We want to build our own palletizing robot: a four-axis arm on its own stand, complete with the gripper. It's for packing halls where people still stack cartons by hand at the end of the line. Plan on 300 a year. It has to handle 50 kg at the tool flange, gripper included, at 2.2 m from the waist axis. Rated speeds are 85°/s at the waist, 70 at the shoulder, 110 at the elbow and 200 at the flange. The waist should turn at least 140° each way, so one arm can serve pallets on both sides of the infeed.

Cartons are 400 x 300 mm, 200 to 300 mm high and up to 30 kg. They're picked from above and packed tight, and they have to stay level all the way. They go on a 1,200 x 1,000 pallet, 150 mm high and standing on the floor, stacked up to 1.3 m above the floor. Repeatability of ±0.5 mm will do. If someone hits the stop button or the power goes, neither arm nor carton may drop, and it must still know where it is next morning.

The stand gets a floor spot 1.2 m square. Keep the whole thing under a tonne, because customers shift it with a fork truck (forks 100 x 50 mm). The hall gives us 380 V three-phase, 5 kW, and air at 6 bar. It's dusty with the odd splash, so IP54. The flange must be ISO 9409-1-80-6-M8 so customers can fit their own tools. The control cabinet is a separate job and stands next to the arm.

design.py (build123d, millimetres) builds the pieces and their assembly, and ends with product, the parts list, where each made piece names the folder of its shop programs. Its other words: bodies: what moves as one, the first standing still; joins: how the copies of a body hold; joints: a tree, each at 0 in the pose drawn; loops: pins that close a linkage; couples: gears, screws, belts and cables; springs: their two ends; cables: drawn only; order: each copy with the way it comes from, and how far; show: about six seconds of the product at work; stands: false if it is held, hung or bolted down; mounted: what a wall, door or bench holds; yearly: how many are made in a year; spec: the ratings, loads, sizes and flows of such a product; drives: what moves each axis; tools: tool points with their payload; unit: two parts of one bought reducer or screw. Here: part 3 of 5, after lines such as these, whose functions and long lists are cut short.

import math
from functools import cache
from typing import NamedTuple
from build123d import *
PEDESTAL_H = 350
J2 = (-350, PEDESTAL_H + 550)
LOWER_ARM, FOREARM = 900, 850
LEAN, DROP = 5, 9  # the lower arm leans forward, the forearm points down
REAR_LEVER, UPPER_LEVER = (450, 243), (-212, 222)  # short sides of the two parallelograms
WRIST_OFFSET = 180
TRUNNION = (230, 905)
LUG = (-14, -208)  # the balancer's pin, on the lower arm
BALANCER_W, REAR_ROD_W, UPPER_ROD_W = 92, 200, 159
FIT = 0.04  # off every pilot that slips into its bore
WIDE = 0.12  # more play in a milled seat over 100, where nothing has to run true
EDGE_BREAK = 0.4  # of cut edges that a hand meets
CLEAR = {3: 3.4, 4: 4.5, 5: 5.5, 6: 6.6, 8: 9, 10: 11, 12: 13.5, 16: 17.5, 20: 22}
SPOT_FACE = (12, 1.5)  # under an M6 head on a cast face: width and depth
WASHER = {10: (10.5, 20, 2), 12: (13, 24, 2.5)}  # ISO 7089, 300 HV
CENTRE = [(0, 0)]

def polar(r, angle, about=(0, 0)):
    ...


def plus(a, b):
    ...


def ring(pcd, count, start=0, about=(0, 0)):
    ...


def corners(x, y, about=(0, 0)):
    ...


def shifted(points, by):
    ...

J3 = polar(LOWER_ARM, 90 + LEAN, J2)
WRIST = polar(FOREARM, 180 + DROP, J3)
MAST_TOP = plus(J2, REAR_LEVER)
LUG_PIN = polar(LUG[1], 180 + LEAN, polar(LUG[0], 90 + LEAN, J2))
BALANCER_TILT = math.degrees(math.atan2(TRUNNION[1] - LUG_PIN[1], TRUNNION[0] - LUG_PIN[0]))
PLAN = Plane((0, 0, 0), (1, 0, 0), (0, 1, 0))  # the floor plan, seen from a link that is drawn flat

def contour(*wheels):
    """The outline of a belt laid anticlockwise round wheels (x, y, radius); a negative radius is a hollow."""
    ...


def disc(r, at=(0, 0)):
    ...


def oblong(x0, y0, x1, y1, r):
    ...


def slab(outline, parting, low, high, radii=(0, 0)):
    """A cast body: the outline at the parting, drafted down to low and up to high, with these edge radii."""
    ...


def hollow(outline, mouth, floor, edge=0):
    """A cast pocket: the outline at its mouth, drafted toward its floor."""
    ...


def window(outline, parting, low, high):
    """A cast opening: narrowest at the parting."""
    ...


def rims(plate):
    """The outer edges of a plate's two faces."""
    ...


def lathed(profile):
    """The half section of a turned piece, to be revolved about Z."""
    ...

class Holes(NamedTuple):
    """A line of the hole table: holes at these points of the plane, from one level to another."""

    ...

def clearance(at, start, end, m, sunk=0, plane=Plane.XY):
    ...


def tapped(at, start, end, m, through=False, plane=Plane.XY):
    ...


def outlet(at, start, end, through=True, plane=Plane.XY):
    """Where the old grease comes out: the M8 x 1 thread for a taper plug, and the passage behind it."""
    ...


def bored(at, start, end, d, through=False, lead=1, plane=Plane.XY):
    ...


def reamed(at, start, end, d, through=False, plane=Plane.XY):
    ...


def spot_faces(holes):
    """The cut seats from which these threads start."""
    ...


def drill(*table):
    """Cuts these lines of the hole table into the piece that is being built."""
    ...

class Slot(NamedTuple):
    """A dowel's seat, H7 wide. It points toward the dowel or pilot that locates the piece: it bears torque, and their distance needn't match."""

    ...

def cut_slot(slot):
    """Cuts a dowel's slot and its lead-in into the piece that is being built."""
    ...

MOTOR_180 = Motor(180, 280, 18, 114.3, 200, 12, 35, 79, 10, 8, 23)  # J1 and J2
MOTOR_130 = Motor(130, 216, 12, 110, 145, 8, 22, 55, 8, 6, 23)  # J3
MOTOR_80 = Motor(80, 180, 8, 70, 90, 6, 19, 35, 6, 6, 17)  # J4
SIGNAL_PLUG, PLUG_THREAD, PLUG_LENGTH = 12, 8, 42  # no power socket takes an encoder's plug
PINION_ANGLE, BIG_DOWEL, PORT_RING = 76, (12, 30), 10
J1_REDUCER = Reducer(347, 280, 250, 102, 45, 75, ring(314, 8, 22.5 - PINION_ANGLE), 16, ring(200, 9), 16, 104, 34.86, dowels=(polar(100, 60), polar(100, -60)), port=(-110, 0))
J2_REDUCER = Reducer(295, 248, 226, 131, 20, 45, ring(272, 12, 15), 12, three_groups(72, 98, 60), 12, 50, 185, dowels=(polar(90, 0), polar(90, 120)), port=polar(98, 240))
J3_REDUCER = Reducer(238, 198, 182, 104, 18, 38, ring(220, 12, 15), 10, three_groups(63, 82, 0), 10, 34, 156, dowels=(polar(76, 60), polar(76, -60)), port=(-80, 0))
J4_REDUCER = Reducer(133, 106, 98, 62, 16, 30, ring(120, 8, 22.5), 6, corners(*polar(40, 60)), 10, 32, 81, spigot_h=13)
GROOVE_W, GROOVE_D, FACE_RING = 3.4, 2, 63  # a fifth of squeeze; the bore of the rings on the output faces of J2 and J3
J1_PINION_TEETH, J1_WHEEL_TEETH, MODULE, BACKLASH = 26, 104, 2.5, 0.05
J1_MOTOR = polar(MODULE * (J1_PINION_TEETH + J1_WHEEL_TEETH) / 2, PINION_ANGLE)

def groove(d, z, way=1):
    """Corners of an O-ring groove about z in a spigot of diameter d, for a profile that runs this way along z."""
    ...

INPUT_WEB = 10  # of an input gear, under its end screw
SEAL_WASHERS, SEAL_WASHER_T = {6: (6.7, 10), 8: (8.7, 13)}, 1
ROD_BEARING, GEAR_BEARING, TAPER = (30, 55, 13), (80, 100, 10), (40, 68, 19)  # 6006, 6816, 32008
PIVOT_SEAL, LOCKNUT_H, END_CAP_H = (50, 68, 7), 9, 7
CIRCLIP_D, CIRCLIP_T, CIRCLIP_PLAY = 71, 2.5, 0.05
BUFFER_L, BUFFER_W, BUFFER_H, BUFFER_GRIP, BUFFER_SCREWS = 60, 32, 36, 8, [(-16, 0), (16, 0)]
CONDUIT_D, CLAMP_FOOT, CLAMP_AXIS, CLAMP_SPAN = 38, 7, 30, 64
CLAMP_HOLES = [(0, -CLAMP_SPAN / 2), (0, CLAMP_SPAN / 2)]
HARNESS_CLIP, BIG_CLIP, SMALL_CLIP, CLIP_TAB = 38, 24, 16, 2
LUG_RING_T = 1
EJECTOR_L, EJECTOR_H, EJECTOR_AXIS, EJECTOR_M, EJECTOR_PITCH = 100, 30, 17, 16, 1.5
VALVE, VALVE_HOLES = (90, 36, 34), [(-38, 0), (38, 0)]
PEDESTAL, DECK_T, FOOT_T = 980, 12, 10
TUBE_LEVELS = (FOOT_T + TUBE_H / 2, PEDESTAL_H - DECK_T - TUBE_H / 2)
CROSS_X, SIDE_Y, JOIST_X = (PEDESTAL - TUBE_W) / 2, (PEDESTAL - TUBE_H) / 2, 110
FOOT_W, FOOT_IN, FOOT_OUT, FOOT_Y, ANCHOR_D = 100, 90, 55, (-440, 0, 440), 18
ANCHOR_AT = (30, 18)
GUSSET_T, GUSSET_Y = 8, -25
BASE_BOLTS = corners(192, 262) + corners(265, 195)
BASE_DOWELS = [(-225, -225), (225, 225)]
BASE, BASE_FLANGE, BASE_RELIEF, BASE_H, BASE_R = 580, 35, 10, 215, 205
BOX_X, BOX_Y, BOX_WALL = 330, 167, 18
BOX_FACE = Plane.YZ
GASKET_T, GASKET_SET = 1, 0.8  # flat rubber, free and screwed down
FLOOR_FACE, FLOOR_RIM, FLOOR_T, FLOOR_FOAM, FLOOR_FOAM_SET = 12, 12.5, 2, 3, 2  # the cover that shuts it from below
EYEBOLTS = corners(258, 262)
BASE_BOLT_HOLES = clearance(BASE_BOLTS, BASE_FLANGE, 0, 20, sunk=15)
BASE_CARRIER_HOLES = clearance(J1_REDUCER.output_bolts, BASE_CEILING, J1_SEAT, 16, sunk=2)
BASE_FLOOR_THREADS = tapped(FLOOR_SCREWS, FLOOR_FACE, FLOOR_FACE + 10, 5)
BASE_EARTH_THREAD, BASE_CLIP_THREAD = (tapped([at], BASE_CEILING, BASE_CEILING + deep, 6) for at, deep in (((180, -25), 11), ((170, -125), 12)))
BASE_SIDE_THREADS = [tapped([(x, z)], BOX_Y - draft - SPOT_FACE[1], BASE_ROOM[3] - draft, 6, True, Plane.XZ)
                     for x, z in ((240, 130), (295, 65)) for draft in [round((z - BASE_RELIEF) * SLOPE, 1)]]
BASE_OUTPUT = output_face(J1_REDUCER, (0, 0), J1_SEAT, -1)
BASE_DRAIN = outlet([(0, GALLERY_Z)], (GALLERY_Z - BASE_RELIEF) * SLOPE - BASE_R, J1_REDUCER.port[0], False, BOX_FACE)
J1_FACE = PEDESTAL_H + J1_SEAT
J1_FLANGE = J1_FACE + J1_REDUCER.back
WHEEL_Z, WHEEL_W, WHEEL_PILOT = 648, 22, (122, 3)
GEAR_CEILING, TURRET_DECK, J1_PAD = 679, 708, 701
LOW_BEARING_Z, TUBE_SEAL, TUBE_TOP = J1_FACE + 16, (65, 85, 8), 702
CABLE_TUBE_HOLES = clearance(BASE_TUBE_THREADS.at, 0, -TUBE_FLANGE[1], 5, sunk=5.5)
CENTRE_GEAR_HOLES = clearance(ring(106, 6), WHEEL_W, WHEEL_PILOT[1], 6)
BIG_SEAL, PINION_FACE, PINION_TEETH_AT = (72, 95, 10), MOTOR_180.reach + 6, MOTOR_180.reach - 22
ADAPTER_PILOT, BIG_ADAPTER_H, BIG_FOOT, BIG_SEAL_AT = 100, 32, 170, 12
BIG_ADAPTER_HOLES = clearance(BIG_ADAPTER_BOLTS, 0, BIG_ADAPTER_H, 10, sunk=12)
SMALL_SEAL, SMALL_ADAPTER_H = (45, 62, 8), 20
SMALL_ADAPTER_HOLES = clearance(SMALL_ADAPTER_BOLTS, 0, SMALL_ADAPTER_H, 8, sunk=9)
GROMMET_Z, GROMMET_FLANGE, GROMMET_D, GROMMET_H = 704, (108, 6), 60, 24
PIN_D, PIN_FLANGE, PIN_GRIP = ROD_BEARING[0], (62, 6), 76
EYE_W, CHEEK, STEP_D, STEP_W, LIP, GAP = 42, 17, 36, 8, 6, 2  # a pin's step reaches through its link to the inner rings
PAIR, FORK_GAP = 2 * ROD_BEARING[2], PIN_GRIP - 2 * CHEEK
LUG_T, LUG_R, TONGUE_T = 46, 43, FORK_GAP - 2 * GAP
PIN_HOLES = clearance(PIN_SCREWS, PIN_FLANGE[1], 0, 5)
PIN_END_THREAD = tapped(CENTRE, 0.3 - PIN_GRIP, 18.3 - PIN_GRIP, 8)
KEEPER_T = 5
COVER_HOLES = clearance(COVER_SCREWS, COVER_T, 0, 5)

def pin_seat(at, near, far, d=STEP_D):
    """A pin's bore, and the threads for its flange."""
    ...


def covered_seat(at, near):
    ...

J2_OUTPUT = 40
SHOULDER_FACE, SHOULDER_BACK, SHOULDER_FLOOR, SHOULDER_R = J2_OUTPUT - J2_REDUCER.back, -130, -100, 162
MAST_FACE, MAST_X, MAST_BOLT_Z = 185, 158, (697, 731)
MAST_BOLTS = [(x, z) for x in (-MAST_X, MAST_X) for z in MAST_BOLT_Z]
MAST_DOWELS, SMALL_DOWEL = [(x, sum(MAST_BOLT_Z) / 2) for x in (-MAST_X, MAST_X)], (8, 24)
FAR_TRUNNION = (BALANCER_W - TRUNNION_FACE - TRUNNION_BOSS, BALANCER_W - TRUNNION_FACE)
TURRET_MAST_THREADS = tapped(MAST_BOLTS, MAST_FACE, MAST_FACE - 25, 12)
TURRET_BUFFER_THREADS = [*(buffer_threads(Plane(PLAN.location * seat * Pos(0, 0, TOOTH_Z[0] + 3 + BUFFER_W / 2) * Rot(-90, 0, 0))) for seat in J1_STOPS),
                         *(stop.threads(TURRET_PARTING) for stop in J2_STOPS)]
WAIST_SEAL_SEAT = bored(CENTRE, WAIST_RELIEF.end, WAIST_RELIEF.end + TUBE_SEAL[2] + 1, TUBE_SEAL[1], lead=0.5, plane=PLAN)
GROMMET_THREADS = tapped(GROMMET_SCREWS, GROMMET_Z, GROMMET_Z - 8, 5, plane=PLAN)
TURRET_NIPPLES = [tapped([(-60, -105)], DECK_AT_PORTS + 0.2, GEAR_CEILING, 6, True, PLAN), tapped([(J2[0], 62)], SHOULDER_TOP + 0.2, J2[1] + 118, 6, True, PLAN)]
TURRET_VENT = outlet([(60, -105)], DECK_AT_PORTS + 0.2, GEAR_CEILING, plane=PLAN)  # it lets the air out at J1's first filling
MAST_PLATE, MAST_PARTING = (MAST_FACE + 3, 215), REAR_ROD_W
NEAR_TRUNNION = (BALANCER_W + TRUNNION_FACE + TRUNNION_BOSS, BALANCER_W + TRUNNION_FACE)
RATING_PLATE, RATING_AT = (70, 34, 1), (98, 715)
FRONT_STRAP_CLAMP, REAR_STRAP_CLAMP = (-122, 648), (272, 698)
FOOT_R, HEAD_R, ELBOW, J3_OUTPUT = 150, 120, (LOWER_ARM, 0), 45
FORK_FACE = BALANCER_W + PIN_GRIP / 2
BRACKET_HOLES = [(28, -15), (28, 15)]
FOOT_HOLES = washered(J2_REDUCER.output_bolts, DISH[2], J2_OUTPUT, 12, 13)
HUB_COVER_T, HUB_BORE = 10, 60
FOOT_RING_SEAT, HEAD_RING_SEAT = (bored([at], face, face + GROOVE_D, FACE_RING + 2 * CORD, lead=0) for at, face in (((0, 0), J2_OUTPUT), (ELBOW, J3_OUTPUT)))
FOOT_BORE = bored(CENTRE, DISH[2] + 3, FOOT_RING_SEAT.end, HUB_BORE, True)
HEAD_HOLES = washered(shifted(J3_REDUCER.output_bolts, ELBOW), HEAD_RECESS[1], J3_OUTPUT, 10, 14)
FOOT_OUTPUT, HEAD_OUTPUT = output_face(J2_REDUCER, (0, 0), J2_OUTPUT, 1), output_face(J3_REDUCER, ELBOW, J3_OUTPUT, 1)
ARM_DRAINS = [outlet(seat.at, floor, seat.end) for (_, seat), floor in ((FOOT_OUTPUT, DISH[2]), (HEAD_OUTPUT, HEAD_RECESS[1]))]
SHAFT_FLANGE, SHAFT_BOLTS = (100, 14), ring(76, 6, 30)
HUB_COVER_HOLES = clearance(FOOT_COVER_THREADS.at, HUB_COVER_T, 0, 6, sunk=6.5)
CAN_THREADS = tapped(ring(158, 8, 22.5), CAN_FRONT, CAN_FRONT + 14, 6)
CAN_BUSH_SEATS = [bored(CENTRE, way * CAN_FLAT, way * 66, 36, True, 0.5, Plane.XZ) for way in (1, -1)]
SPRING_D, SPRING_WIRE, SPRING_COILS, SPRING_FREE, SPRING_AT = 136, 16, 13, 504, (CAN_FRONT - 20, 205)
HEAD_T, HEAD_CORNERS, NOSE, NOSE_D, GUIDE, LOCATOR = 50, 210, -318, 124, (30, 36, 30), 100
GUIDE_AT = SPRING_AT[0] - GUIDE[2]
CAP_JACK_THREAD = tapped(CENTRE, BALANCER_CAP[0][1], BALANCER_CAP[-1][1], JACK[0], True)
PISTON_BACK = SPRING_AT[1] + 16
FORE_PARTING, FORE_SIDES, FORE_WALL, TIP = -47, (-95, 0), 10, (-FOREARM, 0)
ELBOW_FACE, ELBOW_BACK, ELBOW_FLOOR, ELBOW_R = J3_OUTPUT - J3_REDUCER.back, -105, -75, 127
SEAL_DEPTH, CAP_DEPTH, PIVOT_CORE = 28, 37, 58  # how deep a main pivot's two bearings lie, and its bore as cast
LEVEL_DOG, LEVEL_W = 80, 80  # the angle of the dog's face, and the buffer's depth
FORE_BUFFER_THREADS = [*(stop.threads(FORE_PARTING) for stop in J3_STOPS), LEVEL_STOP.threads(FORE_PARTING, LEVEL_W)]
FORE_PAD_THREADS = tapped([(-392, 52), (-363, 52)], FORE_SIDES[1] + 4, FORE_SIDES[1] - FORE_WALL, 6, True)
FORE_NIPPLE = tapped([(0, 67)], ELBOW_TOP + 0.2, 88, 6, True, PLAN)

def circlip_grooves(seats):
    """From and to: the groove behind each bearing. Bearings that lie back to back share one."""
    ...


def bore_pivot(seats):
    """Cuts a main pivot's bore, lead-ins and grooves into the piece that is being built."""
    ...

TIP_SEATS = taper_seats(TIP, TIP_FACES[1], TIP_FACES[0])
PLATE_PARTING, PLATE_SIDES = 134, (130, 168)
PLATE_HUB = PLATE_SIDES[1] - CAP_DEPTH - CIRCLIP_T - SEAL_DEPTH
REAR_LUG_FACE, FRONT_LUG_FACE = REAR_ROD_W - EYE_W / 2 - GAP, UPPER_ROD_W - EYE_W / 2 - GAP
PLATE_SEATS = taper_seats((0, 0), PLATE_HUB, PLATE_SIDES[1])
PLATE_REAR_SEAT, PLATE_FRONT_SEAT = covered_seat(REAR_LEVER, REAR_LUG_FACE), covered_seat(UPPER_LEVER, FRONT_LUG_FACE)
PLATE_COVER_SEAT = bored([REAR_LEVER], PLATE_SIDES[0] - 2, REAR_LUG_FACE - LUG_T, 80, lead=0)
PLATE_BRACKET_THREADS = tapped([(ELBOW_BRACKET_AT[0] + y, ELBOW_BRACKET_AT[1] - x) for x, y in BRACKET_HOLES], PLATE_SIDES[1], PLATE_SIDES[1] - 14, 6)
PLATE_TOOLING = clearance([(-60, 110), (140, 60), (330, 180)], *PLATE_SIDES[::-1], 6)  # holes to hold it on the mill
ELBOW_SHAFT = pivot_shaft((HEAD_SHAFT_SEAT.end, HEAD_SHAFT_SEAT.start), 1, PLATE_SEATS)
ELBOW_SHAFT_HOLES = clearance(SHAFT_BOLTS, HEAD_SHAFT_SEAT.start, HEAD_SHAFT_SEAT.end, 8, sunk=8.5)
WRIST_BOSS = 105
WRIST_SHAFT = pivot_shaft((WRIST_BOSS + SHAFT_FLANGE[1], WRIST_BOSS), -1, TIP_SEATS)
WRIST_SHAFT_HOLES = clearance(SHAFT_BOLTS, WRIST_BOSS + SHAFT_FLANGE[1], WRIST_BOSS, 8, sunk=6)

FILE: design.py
def elbow_plate_casting(stock=0):
    p, toward = PLATE_PARTING, math.degrees(math.atan2(UPPER_LEVER[1], UPPER_LEVER[0]))
    outline = contour((0, 0, 45), (REAR_LEVER[0], REAR_LEVER[1] - 5, 35), (110, 615, -450), (-45, 297, -130), (*UPPER_LEVER, LUG_R - 3))
    ramp = contour((130, PLATE_SIDES[1] + 10, 0), (130, PLATE_SIDES[1], 0), (255, FRONT_LUG_FACE - 1, 0), (400, FRONT_LUG_FACE - 1, 0), (400, PLATE_SIDES[1] + 10, 0))
    with BuildPart() as part:
        add(slab(outline, p, *PLATE_SIDES, (3, 6)))
        add(window(contour((8, 66, 10), (82, 100, 10), (-28, 102, 10)), p, PLATE_SIDES[0] - 1, PLATE_SIDES[1] + 1), mode=Mode.SUBTRACT)
        add(Solid.extrude(Plane.XZ.offset(-150) * ramp, (0, -300, 0)).rotate(Axis.Z, toward), mode=Mode.SUBTRACT)
        add(slab(contour((*UPPER_LEVER, LUG_R - 6), (-125, 140, 32)), p - 1, FRONT_LUG_FACE - LUG_T + 12, p - 1, (8, 0)))
        add(slab(Rot(0, 0, LEVEL_DOG) * oblong(HEAD_R + 6, -66, HEAD_R + 45, 0, 4), p - 1, LEVEL_W - BUFFER_W / 2 - 1, p - 1, (1, 0)))
        add(slab(disc(48), p, PLATE_HUB - stock, PLATE_SIDES[1] - 8))
        add(slab(disc(LUG_R, REAR_LEVER), p, PLATE_COVER_SEAT.start, REAR_LUG_FACE + stock))
        add(slab(disc(LUG_R, UPPER_LEVER), p, FRONT_LUG_FACE - LUG_T - stock, FRONT_LUG_FACE + stock))
    return part.part


def make_elbow_plate():
    with BuildPart() as part:
        add(elbow_plate_casting())
        drill(PLATE_COVER_SEAT, *PLATE_REAR_SEAT, *PLATE_FRONT_SEAT, PLATE_BRACKET_THREADS, PLATE_TOOLING)
        bore_pivot(PLATE_SEATS)
    return part.part


def make_elbow_shaft():
    with BuildPart() as part:
        revolve(lathed(ELBOW_SHAFT), Axis.Z)
        drill(ELBOW_SHAFT_HOLES)
    return part.part


def make_wrist_shaft():
    with BuildPart() as part:
        revolve(lathed(WRIST_SHAFT), Axis.Z)
        drill(WRIST_SHAFT_HOLES)
    return part.part


# ================================================================ levelling rods; z = 0 is their middle
ROD_W, ROD_T, ROD_WEB, FORK_ROOT, CRANK = 52, 38, 16, 48, 64
REAR_ROD_SEATS = [*pin_seat((0, 0), PIN_GRIP / 2, -PIN_GRIP / 2), *pin_seat(ELBOW, EYE_W / 2, -EYE_W / 2)]
UPPER_ROD_SEATS = [*pin_seat((0, 0), EYE_W / 2, -EYE_W / 2), *pin_seat(TIP, EYE_W / 2, -EYE_W / 2)]
REAR_ROD_TOOLING, UPPER_ROD_TOOLING = (clearance([(x, y) for x in places], ROD_WEB / 2, -ROD_WEB / 2, 5)  # holes to hold them on the mill
                                       for places, y in (((130, 430, 830), 0), ((-100, -405, -750), CRANK)))


def rod_panels(spans, y):
    """The pockets that leave a rod an I-section with ribs between them."""
    return [hollow(oblong(x0, y - 15, x1, y + 15, 8), way * (ROD_T / 2 + 0.5), way * ROD_WEB / 2, 4) for x0, x1 in spans for way in (1, -1)]


def rear_rod_casting(stock=0):
    with BuildPart() as part:
        add(slab(oblong(60, -ROD_W / 2, LOWER_ARM, ROD_W / 2, 10), 0, -ROD_T / 2, ROD_T / 2, (4, 4)))
        add(rod_panels([(115, 444), (456, 845)], 0), mode=Mode.SUBTRACT)
        add(slab(contour((0, 0, 35), (78, -22, 12), (78, 22, 12)), 0, -PIN_GRIP / 2 - stock, PIN_GRIP / 2 + stock))
        add(slab(disc(40, ELBOW), 0, -EYE_W / 2 - stock, EYE_W / 2 + stock))
    return part.part


def make_rear_rod():
    with BuildPart() as part:
        add(rear_rod_casting())
        extrude(Plane.XZ * oblong(-60, -FORK_GAP / 2, FORK_ROOT, FORK_GAP / 2, 10), 50, both=True, mode=Mode.SUBTRACT)
        drill(*REAR_ROD_SEATS, REAR_ROD_TOOLING)
    return part.part


def upper_rod_casting(stock=0):
    top, under = CRANK + ROD_W / 2, CRANK - ROD_W / 2
    end = [(0, 0, 30), (-62, top - 55, 55)]
    outline = contour((-62, under - 22, -22), *end, *[(-FOREARM - x, y, r) for x, y, r in end[::-1]], (62 - FOREARM, under - 22, -22))
    with BuildPart() as part:
        add(slab(outline, 0, -ROD_T / 2, ROD_T / 2, (4, 4)))
        add(rod_panels([(-244, -85), (-419, -256), (-765, -431)], CRANK), mode=Mode.SUBTRACT)
        add(slab(oblong(-270, under - 9, -190, under + 6, 5), 0, -14, 14, (3, 3)))
        add([slab(disc(38, at), 0, -EYE_W / 2 - stock, EYE_W / 2 + stock) for at in ((0, 0), TIP)])
    return part.part


def make_upper_rod():
    with BuildPart() as part:
        add(upper_rod_casting())
        drill(*UPPER_ROD_SEATS, UPPER_ROD_TOOLING)
    return part.part


# ================================================================ wrist; levels are below its pivot
WRIST_PARTING, WRIST_SIDES, SHELF, SHELF_R = 93, (68, 102), (-116, -82), 88
J4_AT = [(-WRIST_OFFSET, 0)]
J4_MOTOR, J4_HOUSING_D, J4_PILOT, J4_LOW, J4_FACE, J4_SEAL = -80, 176, 120, -152, -168, (30, 42, 7)
WRIST_PIVOT = [bored(CENTRE, WRIST_BOSS, WRIST_SIDES[0], PIVOT_SEAL[0], True), tapped(SHAFT_BOLTS, WRIST_BOSS, WRIST_BOSS - 20, 8)]
WRIST_LUG_SEAT = covered_seat(UPPER_LEVER, FRONT_LUG_FACE)
SHELF_BORE = bored(J4_AT, SHELF[0], SHELF[1] + 3, J4_PILOT, True, plane=PLAN)
J4_HOUSING_BOLTS = ring(155, 8, 22.5)
SHELF_THREADS = tapped(shifted(J4_HOUSING_BOLTS, J4_AT[0]), SHELF[0], SHELF[0] + 18, 8, plane=PLAN)
WRIST_MARK_THREADS = tapped([(-84, -92), (-62, -74)], WRIST_SIDES[1] - SPOT_FACE[1], WRIST_SIDES[0], 6, True)
WRIST_TOOLING = clearance([(-222, 150)], *WRIST_SIDES[::-1], 6)  # a hole to hold it on the mill
J4_SEAT = J4_FACE + J4_REDUCER.back
J4_HOUSING = [(J4_REDUCER.flange + 1, J4_LOW, 0.5), (J4_HOUSING_D, J4_LOW, 2), (J4_HOUSING_D, SHELF[0], 1), (J4_PILOT - FIT - WIDE, SHELF[0]), (J4_PILOT - FIT - WIDE, J4_MOTOR, 1),
              (MOTOR_80.spigot, J4_MOTOR, 0.5), (MOTOR_80.spigot, J4_MOTOR - 4), (J4_SEAL[1], J4_MOTOR - 4, 0.5), (J4_SEAL[1], J4_MOTOR - 17), (34, J4_MOTOR - 17),
              (34, J4_MOTOR - 22), (J4_REDUCER.spigot, J4_MOTOR - 22), (J4_REDUCER.spigot, J4_SEAT, 1), (J4_REDUCER.flange + 1, J4_SEAT)]
J4_HOUSING_HOLES = clearance(J4_HOUSING_BOLTS, J4_LOW, SHELF[0], 8)
J4_CASE_THREADS = tapped(J4_REDUCER.case_bolts, J4_SEAT, J4_SEAT + 13, 6)
J4_MOTOR_THREADS = tapped(MOTOR_80.bolts, J4_MOTOR, J4_MOTOR - 14, 6)
J4_NIPPLE = tapped([(0, -121)], -J4_HOUSING_D / 2, -50, 6, True, Plane.XZ)
# J4's mastering holes: at zero the two pins of one gauge go into the housing and the flange.
J4_GAUGE_PLANE = Plane((0, 0, 0), (*polar(1, 135), 0), (*polar(1, 45), 0))
J4_GAUGE = Holes("ream", [(0, J4_LOW + 8)], J4_HOUSING_D / 2, J4_HOUSING_D / 2 - 10, 6, lead=0.5, plane=J4_GAUGE_PLANE, jig=True)
J4_CLIP_THREAD = tapped([(-77.5, 0)], J4_LOW, J4_LOW + 12, 6)
FLANGE_D, FLANGE_T, FLANGE_PILOT, FLANGE_PIN = 100, 22, (50, 8), 40  # ISO 9409-1-80-6-M8
FLANGE_SPIGOT = (J4_REDUCER.bore - FIT, 7)
TOOL_FLANGE = [(0, FLANGE_SPIGOT[1]), (*FLANGE_SPIGOT, 0.5), *groove(FLANGE_SPIGOT[0], FLANGE_SPIGOT[1] / 2, -1), (FLANGE_SPIGOT[0], 0),
               (FLANGE_D, 0, 0.5), (FLANGE_D, -FLANGE_T, 1), (FLANGE_PILOT[0], -FLANGE_T, 0.5),
               (FLANGE_PILOT[0], FLANGE_PILOT[1] - FLANGE_T), (0, FLANGE_PILOT[1] - FLANGE_T)]
FLANGE_THREADS = tapped(ring(80, 6, 30), -FLANGE_T, 0, 8, True)
FLANGE_HOLES = clearance(J4_REDUCER.output_bolts, -FLANGE_T, 0, 10, sunk=11)
FLANGE_PIN_HOLE = reamed([(FLANGE_PIN, 0)], -FLANGE_T, 0, SMALL_DOWEL[0], True)
FLANGE_SLOT = Slot((-FLANGE_PIN, 0), (0, 0), 0, -13, SMALL_DOWEL[0])  # for the carrier's dowel
FLANGE_GAUGE = J4_GAUGE._replace(at=[(0, -5.5)], start=FLANGE_D / 2, end=FLANGE_D / 2 - 8)
FLANGE_SUMP = Holes("drill", CENTRE, FLANGE_SPIGOT[1], -8, 8, jig=True)  # J4's old grease leaves through the carrier's bore and the flange's side
FLANGE_DRAIN = outlet([(0, -7)], FLANGE_D / 2, 0, False, Plane((0, 0, 0), (*polar(1, 105), 0), (*polar(1, 15), 0)))
CARRIER_PIN = reamed([(-FLANGE_PIN, 0)], 0, -12, SMALL_DOWEL[0])


def wrist_casting(stock=0):
    p, x = WRIST_PARTING, -WRIST_OFFSET
    outline = contour((-222, SHELF[0] + 5, 10), (-66, SHELF[0] + 17, 22), (0, 0, 56), (*UPPER_LEVER, LUG_R - 2))
    plan = contour((x, 0, SHELF_R), (x - SHELF_R - 2, -p, 0), (x + SHELF_R + 2, -p, 0))
    with BuildPart() as part:
        add(slab(outline, p, *WRIST_SIDES, (5, 5)))
        add(window(contour((-172, 112, 30), (-100, 60, 30)), p, WRIST_SIDES[0] - 1, WRIST_SIDES[1] + 1), mode=Mode.SUBTRACT)
        with BuildPart():
            extrude(PLAN.offset(SHELF[0] - 10) * plan, 60)
            add(slab(oblong(x - 120, SHELF[0] - 6, x + 120, SHELF[1] + 2, 5), p, -SHELF_R - 1, p), mode=Mode.INTERSECT)
        add(slab(disc(52), p, p, WRIST_BOSS + stock))
        add(slab(disc(LUG_R + 1, UPPER_LEVER), p, WRIST_SIDES[0] - 2, FRONT_LUG_FACE + stock))
    return part.part


WRIST_COVER_SEAT = bored([UPPER_LEVER], WRIST_SIDES[0] - 2, FRONT_LUG_FACE - LUG_T, 80, lead=0)


def make_wrist_bracket():
    with BuildPart() as part:
        add(wrist_casting())
        split(bisect_by=PLAN.offset(SHELF[0]))
        drill(*WRIST_PIVOT, WRIST_COVER_SEAT, *WRIST_LUG_SEAT, SHELF_BORE, SHELF_THREADS, WRIST_MARK_THREADS, spot_faces(WRIST_MARK_THREADS), WRIST_TOOLING)
    return part.part


def make_j4_housing():
    with BuildPart() as part:
        revolve(lathed(J4_HOUSING), Axis.Z)
        drill(J4_HOUSING_HOLES, J4_CASE_THREADS, J4_MOTOR_THREADS, J4_NIPPLE, J4_GAUGE, J4_CLIP_THREAD)
    return part.part


def make_tool_flange():
    with BuildPart() as part:
        revolve(lathed(TOOL_FLANGE), Axis.Z)
        drill(FLANGE_THREADS, FLANGE_HOLES, FLANGE_PIN_HOLE, FLANGE_GAUGE, FLANGE_SUMP, *FLANGE_DRAIN)
        cut_slot(FLANGE_SLOT)
    return part.part


# ================================================================ vacuum gripper
HUB_T, GRIP_PLATE, GRIP_PLATE_T = 34, 440, 12
BAR_W, BAR_H, BAR_L, BAR_WALL, BAR_RIB, BAR_PITCH = 119, 50, 640, 4, (26, 9), 120
BARS = [-BAR_PITCH / 2, BAR_PITCH / 2]
# Each cell of the foam has 1,009 mm2 and its own orifice, which leaks 4 l/min while it lies open; an ejector draws 100 l/min at -0.3 bar and 54 at -0.4.
# A centred carton of 400 x 300 seals 48 cells lengthwise, with 12 open on a bar: -0.4 bar, 1,900 N. Crosswise it would seal only 36, with 18 open on a bar: -0.36 bar, 1,300 N.
# At friction 0.5 its 30 kg need 780 N in a full swing and 1,350 N in a brake stop. The blow-off fills the bars again within 0.3 s.
CAP_T, FOAM_T, FOAM_CELL, CELL_PITCH, CELL_COUNT, ORIFICE = 10, 20, (28, 38, 8), (40, 50), (3, 12), 0.8
GRIPPER_HUB = [(0, 5), (FLANGE_PILOT[0] - FIT, 5, 1), (FLANGE_PILOT[0] - FIT, 0), (150, 0, 1), (150, -HUB_T, 1), (0, -HUB_T)]
HUB_HOLES = clearance(FLANGE_THREADS.at + ring(128, 6), 0, -HUB_T, 8)
HUB_SLOT = FLANGE_SLOT._replace(at=(FLANGE_PIN, 0))  # for the flange's dowel
BAR_SCREWS = [(0, y) for y in (-205, -175, 175, 205)]
VALVES = {"Valve": (-120, -190), "Blow-off valve": (120, -190)}
GRIP_PLATE_THREADS = tapped(ring(128, 6), GRIP_PLATE_T, 0, 8, True)
GRIP_PLATE_HOLES = clearance([plus((x, 0), p) for x in BARS for p in BAR_SCREWS], GRIP_PLATE_T, 0, 6)

VALVE_THREADS = tapped([p for at in VALVES.values() for p in shifted(VALVE_HOLES, at)], GRIP_PLATE_T, 0, 4, True)
CAP_SCREWS = corners(BAR_W / 2 - 6.5, BAR_H / 2 - 6.5)
SUCTION = [(CELL_PITCH[0] * (i - (CELL_COUNT[0] - 1) / 2), CELL_PITCH[1] * (k - (CELL_COUNT[1] - 1) / 2)) for i in range(CELL_COUNT[0]) for k in range(CELL_COUNT[1])]
EJECTOR_Y = -274
BAR_THREADS = tapped(BAR_SCREWS, BAR_H / 2, BAR_H / 2 - BAR_RIB[1], 6, True)
BAR_PORT = Holes("tap", [(0, EJECTOR_Y)], BAR_H / 2, BAR_H / 2 - BAR_RIB[1], EJECTOR_M, True, fine=EJECTOR_PITCH)
BAR_ORIFICES = Holes("drill", SUCTION, -BAR_H / 2, BAR_WALL - BAR_H / 2, ORIFICE, True)
BAR_END_THREADS = [tapped(CAP_SCREWS, way * BAR_L / 2, way * (BAR_L / 2 - 12), 5, plane=Plane.XZ) for way in (1, -1)]
CAP_HOLES = clearance(CAP_SCREWS, CAP_T, 0, 5, sunk=4)


def bar_room():
    """Corners of the room in a vacuum bar, round its four screw ports and its top rib."""
    x, z, port, (rib, deep) = BAR_W / 2 - BAR_WALL, BAR_H / 2 - BAR_WALL, 8, BAR_RIB
    half = [(x - port - 3, -z), (x - port, port - z - 2), (x - port + 2, port - z), (x, port + 3 - z), (x, z - port - 3), (x - port + 2, z - port),
            (x - port, z - port + 2), (x - port - 3, z), (rib / 2 + 5, z), (rib / 2, BAR_H / 2 - deep)]
    return half + [(-a, b) for a, b in half[::-1]]


def bar_outline():
    x, z = BAR_W / 2, BAR_H / 2
    half = [(x - 1.5, -z), (x, 1.5 - z), (x, z - 1.5), (x - 1.5, z)]
    return half + [(-a, b) for a, b in half[::-1]]


def make_gripper_hub():
    with BuildPart() as part:
        revolve(lathed(GRIPPER_HUB), Axis.Z)
        drill(HUB_HOLES)
        cut_slot(HUB_SLOT)
    return part.part


def gripper_plate_blank():
    with BuildSketch() as sketch:
        RectangleRounded(GRIP_PLATE, GRIP_PLATE, 15)
        Circle(50, mode=Mode.SUBTRACT)
        with Locations((-GRIP_PLATE / 2, 0), (GRIP_PLATE / 2, 0)):
            RectangleRounded(GRIP_PLATE - 180, GRIP_PLATE - 130, 50, mode=Mode.SUBTRACT)
    return sketch.sketch


def make_gripper_plate():
    with BuildPart() as part:
        extrude(gripper_plate_blank(), GRIP_PLATE_T)
        chamfer(rims(part), EDGE_BREAK)
        drill(GRIP_PLATE_THREADS, VALVE_THREADS, GRIP_PLATE_HOLES)
    return part.part


def make_vacuum_bar():
    with BuildPart() as part:
        with BuildSketch(Plane.XZ):
            Polygon(*bar_outline(), align=None)
            Polygon(*bar_room(), align=None, mode=Mode.SUBTRACT)
        extrude(amount=BAR_L / 2, both=True)
        drill(BAR_THREADS, BAR_PORT, BAR_ORIFICES, *BAR_END_THREADS)
    return part.part


def make_bar_cap():
    with BuildPart() as part:
        with BuildSketch():
            RectangleRounded(BAR_W, BAR_H, 3)
        extrude(amount=CAP_T)
        drill(CAP_HOLES)
    return part.part


def make_cap_gasket():
    with BuildPart() as part:
        with BuildSketch():
            RectangleRounded(BAR_W, BAR_H, 3)
            with Locations(*CAP_SCREWS):
                Circle(CLEAR[5] / 2, mode=Mode.SUBTRACT)
        extrude(amount=GASKET_T)
    return part.part


def make_foam_pad():
    with BuildPart() as part:
        with BuildSketch():
            RectangleRounded(BAR_W, BAR_L + 2 * CAP_T, 4)
            with Locations(*SUCTION):
                RectangleRounded(*FOAM_CELL, mode=Mode.SUBTRACT)
        extrude(amount=FOAM_T)
    return part.part


# ================================================================ conduit brackets and straps
SHEET, BEND_R, BRACKET_FOOT, BRACKET_TAB, BRACKET_W, TAB_W, TAB_X = 5, 7.5, 40, 38, 60, 80, -25
HUB_BRACKET, ARM_BRACKET, ELBOW_BRACKET = (130, 95), (96, 0), (50, 0)  # height, and the tab's shift along Y


def bracket_threads(height, shift):
    return tapped(shifted(CLAMP_HOLES, (TAB_X, shift)), height, height - SHEET, 5, True)


def bracket_edges(height, shift):
    """A bracket's widths, as (z, y from, y to): they change only in the flat of its web."""
    bend = BEND_R + SHEET + 4
    return [(z, y - w / 2, y + w / 2) for z, y, w in ((0, 0, BRACKET_W), (bend, 0, BRACKET_W), (height - bend, shift, TAB_W), (height, shift, TAB_W))]


def bracket(height, shift):
    """A Z of sheet: the foot runs to +X, the web stands at X = 0, the clamp's tab runs to -X."""
    t, r, rows = SHEET, BEND_R, bracket_edges(height, shift)
    side = contour((BRACKET_FOOT, 0, 0), (BRACKET_FOOT, t, 0), (t + r, t + r, -r), (-r, height - t - r, r + t), (-BRACKET_TAB, height, 0),
                   (-BRACKET_TAB, height - t, 0), (-r, height - t - r, -r), (t + r, t + r, r + t))
    with BuildPart() as part:
        extrude(Plane.XZ * side, 200, both=True)
        with BuildSketch(Plane.YZ):
            Polygon(*[(y, z) for z, _, y in rows], *[(y, z) for z, y, _ in rows[::-1]], align=None)
        extrude(amount=100, both=True, mode=Mode.INTERSECT)
        drill(clearance(BRACKET_HOLES, t, 0, 6), bracket_threads(height, shift))
    return part.part


def make_hub_bracket():
    return bracket(*HUB_BRACKET)


def make_arm_bracket():
    return bracket(*ARM_BRACKET)


def make_elbow_bracket():
    return bracket(*ELBOW_BRACKET)


FRONT_STRAP_THREADS, REAR_STRAP_THREADS = (tapped(shifted(CLAMP_HOLES, at), SHEET, 0, 5, True) for at in (FRONT_STRAP_CLAMP, REAR_STRAP_CLAMP))


def strap_blank(bolts, outline):
    with BuildSketch() as sketch:
        add(contour(*outline))
        with Locations(*bolts):
            Circle(CLEAR[12] / 2, mode=Mode.SUBTRACT)
    return sketch.sketch


def front_strap_blank():
    (low, high), (a, b) = MAST_BOLTS[:2], FRONT_STRAP_THREADS.at
    return strap_blank([low, high], [(*high, 16), (low[0], 650, 16), (*a, 12), (*b, 12)])


def rear_strap_blank():
    (low, high), (a, b) = MAST_BOLTS[2:], REAR_STRAP_THREADS.at
    return strap_blank([low, high], [(*high, 16), (*low, 16), (*a, 12), (*b, 12)])


def make_front_strap():
    with BuildPart() as part:
        extrude(front_strap_blank(), SHEET)
        drill(FRONT_STRAP_THREADS)
    return part.part


def make_rear_strap():
    with BuildPart() as part:
        extrude(rear_strap_blank(), SHEET)
        drill(REAR_STRAP_THREADS)
    return part.part


# ================================================================ where the links stand
def flat(point=(0, 0), angle=0, w=0):
    """The place of a link that is drawn flat."""
    return Plane.XZ.location * Pos(*point, w) * Rot(0, 0, angle)


def along(z):
    return Pos(0, 0, z)


OVER = Rot(180, 0, 0)
UP, DOWN, NEAR, FAR, REAR = (0, 0, 1), (0, 0, -1), (0, -1, 0), (0, 1, 0), (1, 0, 0)
AT_BASE, AT_TURRET = along(PEDESTAL_H), flat()
AT_ARM, AT_FORE, AT_PLATE, AT_WRIST = flat(J2, 90 + LEAN), flat(J3, DROP), flat(J3), flat(WRIST)
AT_REAR_ROD, AT_UPPER_ROD = flat(MAST_TOP, 90 + LEAN, REAR_ROD_W), flat(plus(J3, UPPER_LEVER), DROP, UPPER_ROD_W)
AT_BALANCER = flat(TRUNNION, BALANCER_TILT, BALANCER_W) * Plane.YZ.location
AT_EYE = flat(LUG_PIN, BALANCER_TILT, BALANCER_W)
AT_BOX = AT_BASE * BOX_FACE.offset(BOX_X + GASKET_SET).location
AT_EARTH = AT_BASE * BASE_EARTH_THREAD.mouths()[0]
AT_J4 = Pos(WRIST[0] - WRIST_OFFSET, 0, WRIST[1])
AT_FLANGE = AT_J4 * along(J4_FACE)
AT_HUB = AT_FLANGE * along(-FLANGE_T)
AT_GRIP_PLATE = AT_HUB * along(-HUB_T - GRIP_PLATE_T)
AT_J1_MOTOR = Pos(*J1_MOTOR, J1_PAD + BIG_ADAPTER_H) * OVER * Rot(0, 0, 180)
AT_J2_MOTOR = flat(J2, 0, SHOULDER_BACK - BIG_ADAPTER_H)
AT_J3_MOTOR = AT_FORE * along(ELBOW_BACK - SMALL_ADAPTER_H) * Rot(0, 0, 180)
AT_J4_MOTOR = AT_J4 * along(J4_MOTOR) * OVER * Rot(0, 0, -90)
AT_WHEEL = Rot(0, 0, PINION_ANGLE)
AT_PINION = Pos(AT_J1_MOTOR.position) * Rot(0, 0, PINION_ANGLE + 180 / J1_PINION_TEETH) * OVER
SPANS = {"J2": J2_OUTPUT - SHOULDER_BACK + BIG_ADAPTER_H, "J3": J3_OUTPUT - ELBOW_BACK + SMALL_ADAPTER_H, "J4": J4_MOTOR - J4_FACE}

# ================================================================ putting it together
# Screws are of class 12.9. They, the nuts and the balancer rod's threads are set with threadlocker, which also seals the holes that go through.
# The lower arm's screws bear on hardened washers, with 150 MPa on the aluminium: M12 takes 110 N m and M10 60 N m. At friction 0.15 the shoulder
# then holds 12,500 N m and the elbow 7,000 N m; two dowels in each bear what a crash adds, and keep the zero.
PLACES, BODIES, JOINS = {}, {"ground": []}, []


def fit(piece, body, *places):
    """Books copies of a piece at these places on a body, and gives their names."""
    before = len(PLACES.setdefault(piece, []))
    PLACES[piece] += places
    names = [f"{piece}-{before + k + 1}" for k in range(len(places))]
    BODIES.setdefault(body, []).extend(names)
    return names


def way(place, sign=1):
    return [round(sign * v, 6) for v in place.z_axis.direction]


def spot(place, x=0, y=0, z=0):
    return [round(v, 3) for v in (place * Pos(x, y, z)).position]


def put(copies, source=None, travel=60):
    return {"put": copies, "from": list(source), "travel": travel} if source else {"put": copies}


def joined(copies, to, how="press"):
    JOINS.extend([copy, to, how] for copy in copies)
    return copies


def aside(name, steps, source, travel):
    """Builds a group on the bench, and brings it in."""
    return [{"group": name, "steps": steps}, put(["@" + name], source, travel)]


def screw(body, frame, holes, grip, length, m=None, travel=30):
    """Drives a socket screw into each of these holes, through grip of other pieces."""
    places = [frame * mouth for mouth in holes.mouths(grip)]
    return put(fit(f"Screw M{m or holes.d}x{length}", body, *places), way(places[0]), length + travel)


def by_path(step, *moves):
    return {"put": step["put"], "path": [list(move) for move in moves]}


def washered_screws(body, frame, holes, m, length):
    places = [frame * mouth for mouth in holes.mouths(-holes.sink[1])]
    return [put(fit(f"Washer M{m}", body, *places), way(places[0]), 30), screw(body, frame, holes, WASHER[m][2] - holes.sink[1], length, m)]


def o_ring(spigot, body, place, sign=1):
    return put(fit(f"O-ring {spigot - 2 * GROOVE_D}", body, place), way(place, sign), 40)


def bearing(name, inner_body, outer_body, place, seat, sign, travel=60):
    """Presses a bearing into its seat, both rings at once."""
    return put(fit(f"{name} inner ring", inner_body, place) + joined(fit(f"{name} outer ring", outer_body, place), seat), way(place, sign), travel)


def motor_parts(frame, body, rotor, place, rotor_place=None):
    return [name for part in ("stator", "brake", "encoder") for name in fit(f"Servo {frame} {part}", body, place)] + fit(f"Servo {frame} rotor", rotor, rotor_place or place)


def motor_fixings(motor, body, place, length):
    """A motor's four screws and its two plugs."""
    plugs = [name for d, mouth in zip((motor.plug, SIGNAL_PLUG), motor.sockets) for name in fit(f"Plug M{d}", body, place * mouth)]
    return [screw(body, place, tapped(motor.bolts, 0, length, motor.m), motor.flange, length), put(plugs, way(place * motor.sockets[0]), 20)]


def adapter(axis, piece, body, place, height, seal, holes, length):
    name = fit(piece, body, place)
    steps = [put(name), put(joined(fit(f"Lip seal {seal[0]}", body, place * along(BIG_SEAL_AT)), name[0]), way(place, -1), 30),
             o_ring(ADAPTER_PILOT, body, place * along(height + 6))]
    return [*aside(f"{axis} adapter", steps, way(place, -1), 120), screw(body, place, holes, -holes.sink[1], length, round(holes.d) - 1)]


def output_dowels(axis, r, body, place):
    """They are pressed in on the bench, while an anvil can still back the carrier."""
    (d, length), points = (BIG_DOWEL, r.dowels) if r.dowels else (SMALL_DOWEL, CARRIER_PIN.at)
    dowels = fit(f"Dowel {d}", body, *[place * Pos(*at, -length / 2) for at in points])
    return [put(joined(dowels, f"{axis} reducer carrier-1"), way(place), 30)]


def port_ring(body, frame, output):
    place = frame * output[1].mouths(-GROOVE_D / 2)[0]
    return put(fit(f"O-ring {PORT_RING}", body, place), way(place), 30)


def reducer(axis, r, case_body, output_body, place, output_place, motor_place, length):
    """A reducer with its input gear and O-ring, and the screws of its case."""
    unit = fit(f"{axis} reducer case", case_body, place) + fit(f"{axis} reducer carrier", output_body, output_place) + fit(f"{axis} input gear", f"{axis} rotor", motor_place)
    steps = [put(unit), o_ring(r.spigot, case_body, place * along(-r.back - 8), -1), *output_dowels(axis, r, output_body, output_place)]
    return [*aside(f"{axis} reducer", steps, way(place), 260), screw(case_body, place, r.case_holes, 0, length, r.case_m)]


def end_screw(axis, motor, place, length, grip=INPUT_WEB):
    """The washer keeps the grease out of the keyway. A fitter screws an input gear to its motor on the bench, and changes the two as one;
    here it comes in with its reducer"""
    travel = SPANS.get(axis, 30)
    washer = fit(f"Seal washer M{motor.end_m}", f"{axis} rotor", place * along(motor.reach + grip))
    return [put(washer, way(place), travel), screw(f"{axis} rotor", place, motor.end_thread, grip + SEAL_WASHER_T, length, travel=travel)]


def buffers(body, frame, table, piece="Buffer", travel=30):
    return [step for holes in table for seat in [frame * holes.plane.location]
            for step in (put(fit(piece, body, seat), way(seat), 30), screw(body, frame, holes, BUFFER_GRIP, 20, travel=travel))]


def grease_ports(body, frame, nipples=(), outlets=()):
    return [put(fit(piece, body, frame * mouth), way(frame * mouth), 20)
            for piece, table in (("Grease nipple", nipples), ("Drain plug", [lines[0] for lines in outlets])) for holes in table for mouth in holes.mouths()]


def clip(d, body, place):
    return [put(fit(f"Cable clip {d}", body, place), way(place), 20), screw(body, place, tapped(CENTRE, 0, -10, 6), CLIP_TAB, 12)]


def holder(piece, body, place, length):
    return [put(fit(piece, body, place), way(place), 20), screw(body, place, tapped(CLAMP_HOLES, 0, -SHEET, 5), CLAMP_FOOT, length)]


class Pivot(NamedTuple):
    """A rod pin: its place under the flange, the body that holds it, and the body and piece that hold its bearings."""

    place: Location
    pin_body: str
    host_body: str
    host: str
    fork: bool = False

    @property
    def first(self):
        return CHEEK if self.fork else EYE_W

    def bearings(self):
        return [bearing("6006", self.pin_body, self.host_body, self.place * along(-self.first - STEP_W - k * ROD_BEARING[2]), self.host, -1) for k in (1, 2)]

    def pin(self):
        if self.fork:
            pin, end = fit("Fork pin", self.pin_body, self.place), fit("Fork bush", self.pin_body, self.place * along(-PIN_GRIP))
        else:
            pin, end = fit("Rod pin", self.pin_body, self.place), fit("Keeper", self.pin_body, self.place * along(-PIN_GRIP - KEEPER_T))
        return [put(pin, way(self.place), 100), screw(self.pin_body, self.place, PIN_HOLES, 0, 14, 5),
                put(end, way(self.place, -1), 40 + 160 * self.fork), screw(self.pin_body, self.place, PIN_END_THREAD, KEEPER_T + 0.3, 20)]

    def cover(self, frame, at, face):
        place = frame * Pos(*at, face - LUG_T) * OVER
        return [put(fit("Bearing cover", self.host_body, place), way(place), 50), screw(self.host_body, place, COVER_HOLES, 0, 14, 5)]


def taper_pair(seats, frame, shaft_body, hub_body, hub):
    """The circlips and both bearings of a main pivot, and its lip seal."""
    sealed, capped = (frame * seat.mouths(-seat.depth)[0] for seat in seats)
    return [*(put(joined(fit("Circlip", hub_body, place * along(-CIRCLIP_T)), hub, "snap"), way(place), 60) for place in (capped, sealed)[:len(circlip_grooves(seats))]),
            *(bearing("32008", shaft_body, hub_body, place, hub, 1) for place in (sealed, capped)),
            put(joined(fit("Lip seal 50", hub_body, sealed * along(SEAL_DEPTH) * OVER), hub), way(sealed), 20)]


def lock(seats, frame, shaft_body, hub_body, hub):
    place = frame * seats[1].mouths(-CAP_DEPTH)[0]
    return [put(fit("Locknut", shaft_body, place * along(TAPER[2])), way(place), 40),
            put(joined(fit("Sealing cap", hub_body, place * along(CAP_DEPTH - END_CAP_H)), hub), way(place), 20)]


ROD_TOP = Pivot(AT_REAR_ROD * Pos(*ELBOW, EYE_W / 2), "rear rod", "elbow plate", "Elbow plate-1")
ROD_FOOT = Pivot(AT_REAR_ROD * along(PIN_GRIP / 2), "rear rod", "turret", "Mast-1", True)
ROD_REAR = Pivot(AT_UPPER_ROD * along(EYE_W / 2), "upper rod", "elbow plate", "Elbow plate-1")
ROD_FRONT = Pivot(AT_UPPER_ROD * Pos(*TIP, EYE_W / 2), "upper rod", "wrist", "Wrist bracket-1")
EYE_PIN = Pivot(AT_ARM * Pos(*LUG, FORK_FACE), "lower arm", "balancer rod", "Balancer eye-1", True)


def pedestal_steps():
    """MAG fillet welds."""
    lie_y, lie_x, ends = Rot(90, 0, 0), Plane.YZ.location, (0, 180)
    feet = [Rot(0, 0, end) * Pos(PEDESTAL / 2, y, FOOT_T / 2) * Rot(180 * (y > 0), 0, 0) * along(-FOOT_T / 2) for end in ends for y in FOOT_Y]
    soles = fit("Foot", "ground", *feet)
    cross = [fit("Cross tube", "ground", *[Rot(0, 0, end) * Pos(CROSS_X, 0, z) * lie_y for end in ends]) for z in TUBE_LEVELS]
    sides = [fit("Side tube", "ground", *[Rot(0, 0, end) * Pos(0, SIDE_Y, z) * lie_x * Rot(0, 0, -90) for end in ends]) for z in TUBE_LEVELS]
    legs = fit("Leg", "ground", *[Rot(0, 0, end) * Pos(x, SIDE_Y, sum(TUBE_LEVELS) / 2) for end in ends for x in (CROSS_X, -CROSS_X, 0)])
    joists = fit("Joist", "ground", *[Pos(x, 0, TUBE_LEVELS[1]) * lie_y for x in (JOIST_X, -JOIST_X)])
    plate = fit("Pedestal plate", "ground", along(PEDESTAL_H - DECK_T))
    gussets = fit("Gusset", "ground", *[Rot(0, 0, end) * Pos(PEDESTAL / 2, y + GUSSET_Y * (1 if y <= 0 else -1) + GUSSET_T / 2, FOOT_T) * lie_y for end in ends for y in FOOT_Y])
    for k in (0, 1):
        joined(soles[3 * k:3 * k + 3] + gussets[3 * k:3 * k + 3], cross[0][k], "weld")
        for level in (0, 1):
            joined(sides[level] + [legs[3 * k], legs[4 - 3 * k]], cross[level][k], "weld")
            joined([legs[3 * k + 2]], sides[level][k], "weld")
        joined(joists, sides[1][k], "weld")
    for sole, gusset in zip(soles, gussets):
        joined([gusset], sole, "weld")
    joined(cross[1] + sides[1] + joists, plate[0], "weld")
    anchors = fit("Floor anchor", "ground", *[Pos(*spot(foot, *ANCHOR_AT)[:2], FOOT_T) for foot in feet])
    dowels = joined(fit("Dowel 12", "ground", *[Pos(*p, PEDESTAL_H - DECK_T) for p in BASE_DOWELS]), plate[0])
    return [put(soles), *(put(copies, UP, 300) for copies in (cross[0], sides[0], gussets, legs, cross[1], sides[1], joists, plate)), put(anchors, UP), put(dowels, UP)]


def waist_steps():
    face = along(J1_FACE)
    unit = fit("J1 reducer carrier", "ground", face * OVER) + fit("J1 reducer case", "turret", face * OVER) + fit("J1 sun sleeve", "centre gear", face * AT_WHEEL)
    gearing = [put(unit), put(fit("Centre gear", "centre gear", along(WHEEL_Z) * AT_WHEEL), UP), screw("centre gear", along(WHEEL_Z) * AT_WHEEL, CENTRE_GEAR_HOLES, 0, 25, 6),
               bearing("6816", "centre gear", "ground", along(LOW_BEARING_Z), unit[0], -1), o_ring(J1_REDUCER.spigot, "turret", along(J1_FLANGE + 8)),
               *output_dowels("J1", J1_REDUCER, "ground", face * OVER)]
    base = [put(fit("Base", "ground", AT_BASE)), *aside("cable tube", [put(fit("Cable tube", "ground", face)), o_ring(GEAR_BEARING[1], "ground", face * along(7))], UP, 60),
            screw("ground", face, CABLE_TUBE_HOLES, -5.5, 16, 5), put(fit("Eyebolt", "ground", *[AT_BASE * Pos(x, y, BASE_FLANGE) * Rot(0, 0, 30 if x > 0 else 105) for x, y in EYEBOLTS]), UP, 30),
            port_ring("ground", AT_BASE, BASE_OUTPUT), *grease_ports("ground", AT_BASE, outlets=[BASE_DRAIN]), *clip(HARNESS_CLIP, "ground", BASE_CLIP),
            *(screw("ground", AT_BASE, holes, 0, 10) for holes in BASE_SIDE_THREADS)]
    waist = [put(fit("Turret", "turret", AT_TURRET)), put(joined(fit("Lip seal 65", "turret", along(WAIST_SEAL_SEAT.end) * OVER), "Turret-1"), DOWN, 150),
             bearing("6816", "centre gear", "turret", along(GEAR_CEILING), "Turret-1", -1, 150), *aside("J1 reducer", gearing, DOWN, 150),
             screw("turret", face * OVER, J1_REDUCER.case_holes, 0, 55, 16), *buffers("turret", AT_TURRET, TURRET_BUFFER_THREADS[:2], "Waist buffer", 50),
             *buffers("turret", AT_TURRET, TURRET_BUFFER_THREADS[2:]),
             *aside("base", base, DOWN, 220), screw("ground", AT_BASE, BASE_CARRIER_HOLES, -2, 50, 16, 180),
             put(fit("Earth lug", "ground", AT_EARTH), DOWN, 180), screw("ground", AT_BASE, BASE_EARTH_THREAD, LUG_RING_T, 10, travel=180),
             put(fit("Base gasket", "ground", AT_BASE * along(FLOOR_FACE - FLOOR_FOAM_SET)), DOWN, 30),
             put(fit("Base cover", "ground", AT_BASE * along(FLOOR_FACE - FLOOR_FOAM_SET - FLOOR_T)), DOWN, 30),
             screw("ground", AT_BASE, BASE_FLOOR_THREADS, FLOOR_FOAM_SET + FLOOR_T, 12)]
    pinion = [put(motor_parts(180, "turret", "J1 rotor", AT_J1_MOTOR, AT_PINION)), put(fit("Pinion", "J1 rotor", AT_PINION), DOWN, 100),
              put(fit("Keeper", "J1 rotor", AT_PINION * along(PINION_FACE)), DOWN, 20), *end_screw("J1", MOTOR_180, AT_PINION, 25, PINION_FACE + KEEPER_T - MOTOR_180.reach)]
    grommet = [by_path(put(fit("Grommet", "turret", along(GROMMET_Z))), (0, 0, 10), (0, -120, 0)), screw("turret", AT_TURRET, GROMMET_THREADS, GROMMET_FLANGE[1], 12)]
    covered = BASE_BOLT_HOLES._replace(at=BASE_BOLTS[5:6])  # a waist buffer hangs over this one, so its screw comes in from the side
    return [*aside("waist", waist, UP, 100), *grommet, screw("ground", AT_BASE, BASE_BOLT_HOLES._replace(at=BASE_BOLTS[:5] + BASE_BOLTS[6:]), -15, 55, 20),
            by_path(screw("ground", AT_BASE, covered, -15, 55, 20), (0, 0, 80), (-350, 0, 0)),
            put(fit("Nut M20", "ground", *[Pos(*p, PEDESTAL_H - DECK_T) * OVER for p in BASE_BOLTS]), DOWN, 40),
            *adapter("J1", "Large adapter", "turret", AT_J1_MOTOR, BIG_ADAPTER_H, BIG_SEAL, BIG_ADAPTER_HOLES, 30),
            *aside("J1 motor", pinion, UP, 420), *motor_fixings(MOTOR_180, "turret", AT_J1_MOTOR, 40), *grease_ports("turret", AT_TURRET, TURRET_NIPPLES, [TURRET_VENT])]


def shoulder_steps():
    cover = AT_ARM * along(FOOT_BORE.start)
    rings = [AT_ARM * seat.mouths(-GROOVE_D / 2)[0] for seat in (FOOT_RING_SEAT, HEAD_RING_SEAT)]
    arm = [put(fit("Lower arm", "lower arm", AT_ARM)), put(fit(f"O-ring {FACE_RING}", "lower arm", *rings), FAR, 30),
           *(port_ring("lower arm", AT_ARM, output) for output in (FOOT_OUTPUT, HEAD_OUTPUT)), *grease_ports("lower arm", AT_ARM, outlets=ARM_DRAINS)]
    return [*reducer("J2", J2_REDUCER, "turret", "lower arm", flat(J2, 0, J2_OUTPUT), AT_ARM * along(J2_OUTPUT), AT_J2_MOTOR, 45),
            *adapter("J2", "Large adapter", "turret", AT_J2_MOTOR, BIG_ADAPTER_H, BIG_SEAL, BIG_ADAPTER_HOLES, 35),
            put(motor_parts(180, "turret", "J2 rotor", AT_J2_MOTOR), FAR, 120), *motor_fixings(MOTOR_180, "turret", AT_J2_MOTOR, 40),
            *end_screw("J2", MOTOR_180, AT_J2_MOTOR, 25), *aside("lower arm", arm, NEAR, 200), *washered_screws("lower arm", AT_ARM, FOOT_HOLES, 12, 65),
            *aside("hub cover", [put(fit("Hub cover", "lower arm", cover)), o_ring(HUB_BORE, "lower arm", cover * along(-6), -1)], NEAR, 80),
            screw("lower arm", cover, HUB_COVER_HOLES, -6.5, 16, 6)]


def balancer_steps():
    """A press holds the spring while the eye is screwed on. Unpinned, the eye seats in the head and keeps the spring captive;
    the jack screw in the cap brings the eye into line with the fork."""
    axis, back, front = AT_BALANCER, way(AT_BALANCER), way(AT_BALANCER, -1)
    bushes = [axis * seat.mouths(5.5)[0] for seat in CAN_BUSH_SEATS]
    head = [put(fit("Balancer head", "balancer", axis)), put(joined(fit("Guide bush", "balancer", axis * along(GUIDE_AT)), "Balancer head-1"), back, 50)]
    rod = [put(fit("Balancer rod", "balancer rod", axis)), put(fit("Piston", "balancer rod", axis), back, 80), put(fit("Nut M20", "balancer rod", axis * along(PISTON_BACK)), back, 40),
           {"put": fit("Guide band", "balancer rod", axis), "in_place": "wound"}]
    eye = [put(fit("Balancer eye", "balancer rod", AT_EYE)), *EYE_PIN.bearings()]
    unit = [put(fit("Balancer tube", "balancer", axis)), *(put(joined(fit("Trunnion bush", "balancer", bush), "Balancer tube-1"), way(bush), 30) for bush in bushes),
            *aside("balancer head", head, front, 60), screw("balancer", axis, CAN_THREADS, HEAD_T, 60),
            put(fit("Balancer spring", "balancer", axis * along(SPRING_AT[0])), back, 540), *aside("balancer rod", rod, back, 600),
            *aside("balancer eye", eye, front, 60), put(fit("Balancer cap", "balancer", axis), back, 30),
            put(fit("Jack screw", "balancer", axis * CAP_JACK_THREAD.mouths()[0]), back, 30)]
    pins = [AT_TURRET * Pos(*TRUNNION, FAR_TRUNNION[0]) * OVER, AT_TURRET * Pos(*TRUNNION, NEAR_TRUNNION[0])]
    trunnions = [[put(fit("Trunnion pin", "turret", pin), way(pin), 80), screw("turret", pin, PIN_HOLES, 0, 14, 5)] for pin in pins]
    mast = [put(fit("Mast", "turret", AT_TURRET)), *ROD_FOOT.bearings(), put(joined(fit("Rating plate", "turret", flat(RATING_AT, 0, MAST_PLATE[1])), "Mast-1", "glue"), NEAR, 20)]
    dowels = joined(fit("Dowel 8", "turret", *[flat(p, 0, MAST_FACE - SMALL_DOWEL[1] / 2) for p in MAST_DOWELS]), "Turret-1")
    straps = fit("Front strap", "turret", flat(w=MAST_PLATE[1])) + fit("Rear strap", "turret", flat(w=MAST_PLATE[1]))
    return [*aside("balancer", unit, back, 750), *trunnions[0], *EYE_PIN.pin(), put(dowels, NEAR, 40), *aside("mast", mast, NEAR, 80),
            put(straps, NEAR, 20), screw("turret", AT_TURRET, TURRET_MAST_THREADS, MAST_PLATE[1] + SHEET - MAST_FACE, 55), *trunnions[1]]


def elbow_steps():
    forearm = [put(fit("Forearm", "forearm", AT_FORE)),
               *reducer("J3", J3_REDUCER, "forearm", "lower arm", AT_FORE * along(J3_OUTPUT), AT_ARM * Pos(*ELBOW, J3_OUTPUT), AT_J3_MOTOR, 40),
               *adapter("J3", "Small adapter", "forearm", AT_J3_MOTOR, SMALL_ADAPTER_H, SMALL_SEAL, SMALL_ADAPTER_HOLES, 25),
               put(motor_parts(130, "forearm", "J3 rotor", AT_J3_MOTOR), FAR, 100), *motor_fixings(MOTOR_130, "forearm", AT_J3_MOTOR, 30),
               *end_screw("J3", MOTOR_130, AT_J3_MOTOR, 20), *buffers("forearm", AT_FORE, FORE_BUFFER_THREADS), *grease_ports("forearm", AT_FORE, [FORE_NIPPLE]),
               *taper_pair(TIP_SEATS, AT_FORE, "wrist", "forearm", "Forearm-1"), screw("forearm", AT_FORE, FORE_PAD_THREADS, 0, 10)]
    plate = [put(fit("Elbow plate", "elbow plate", AT_PLATE)), *taper_pair(PLATE_SEATS, AT_PLATE, "lower arm", "elbow plate", "Elbow plate-1"),
             *ROD_TOP.bearings(), *ROD_REAR.bearings()]
    shaft = AT_ARM * Pos(*ELBOW)
    return [*aside("forearm", forearm, FAR, 120), *washered_screws("lower arm", AT_ARM, HEAD_HOLES, 10, 50), put(fit("Elbow shaft", "lower arm", shaft), NEAR),
            screw("lower arm", shaft, ELBOW_SHAFT_HOLES, -8.5, 20, 8), *aside("elbow plate", plate, NEAR, 100),
            *lock(PLATE_SEATS, AT_PLATE, "lower arm", "elbow plate", "Elbow plate-1")]
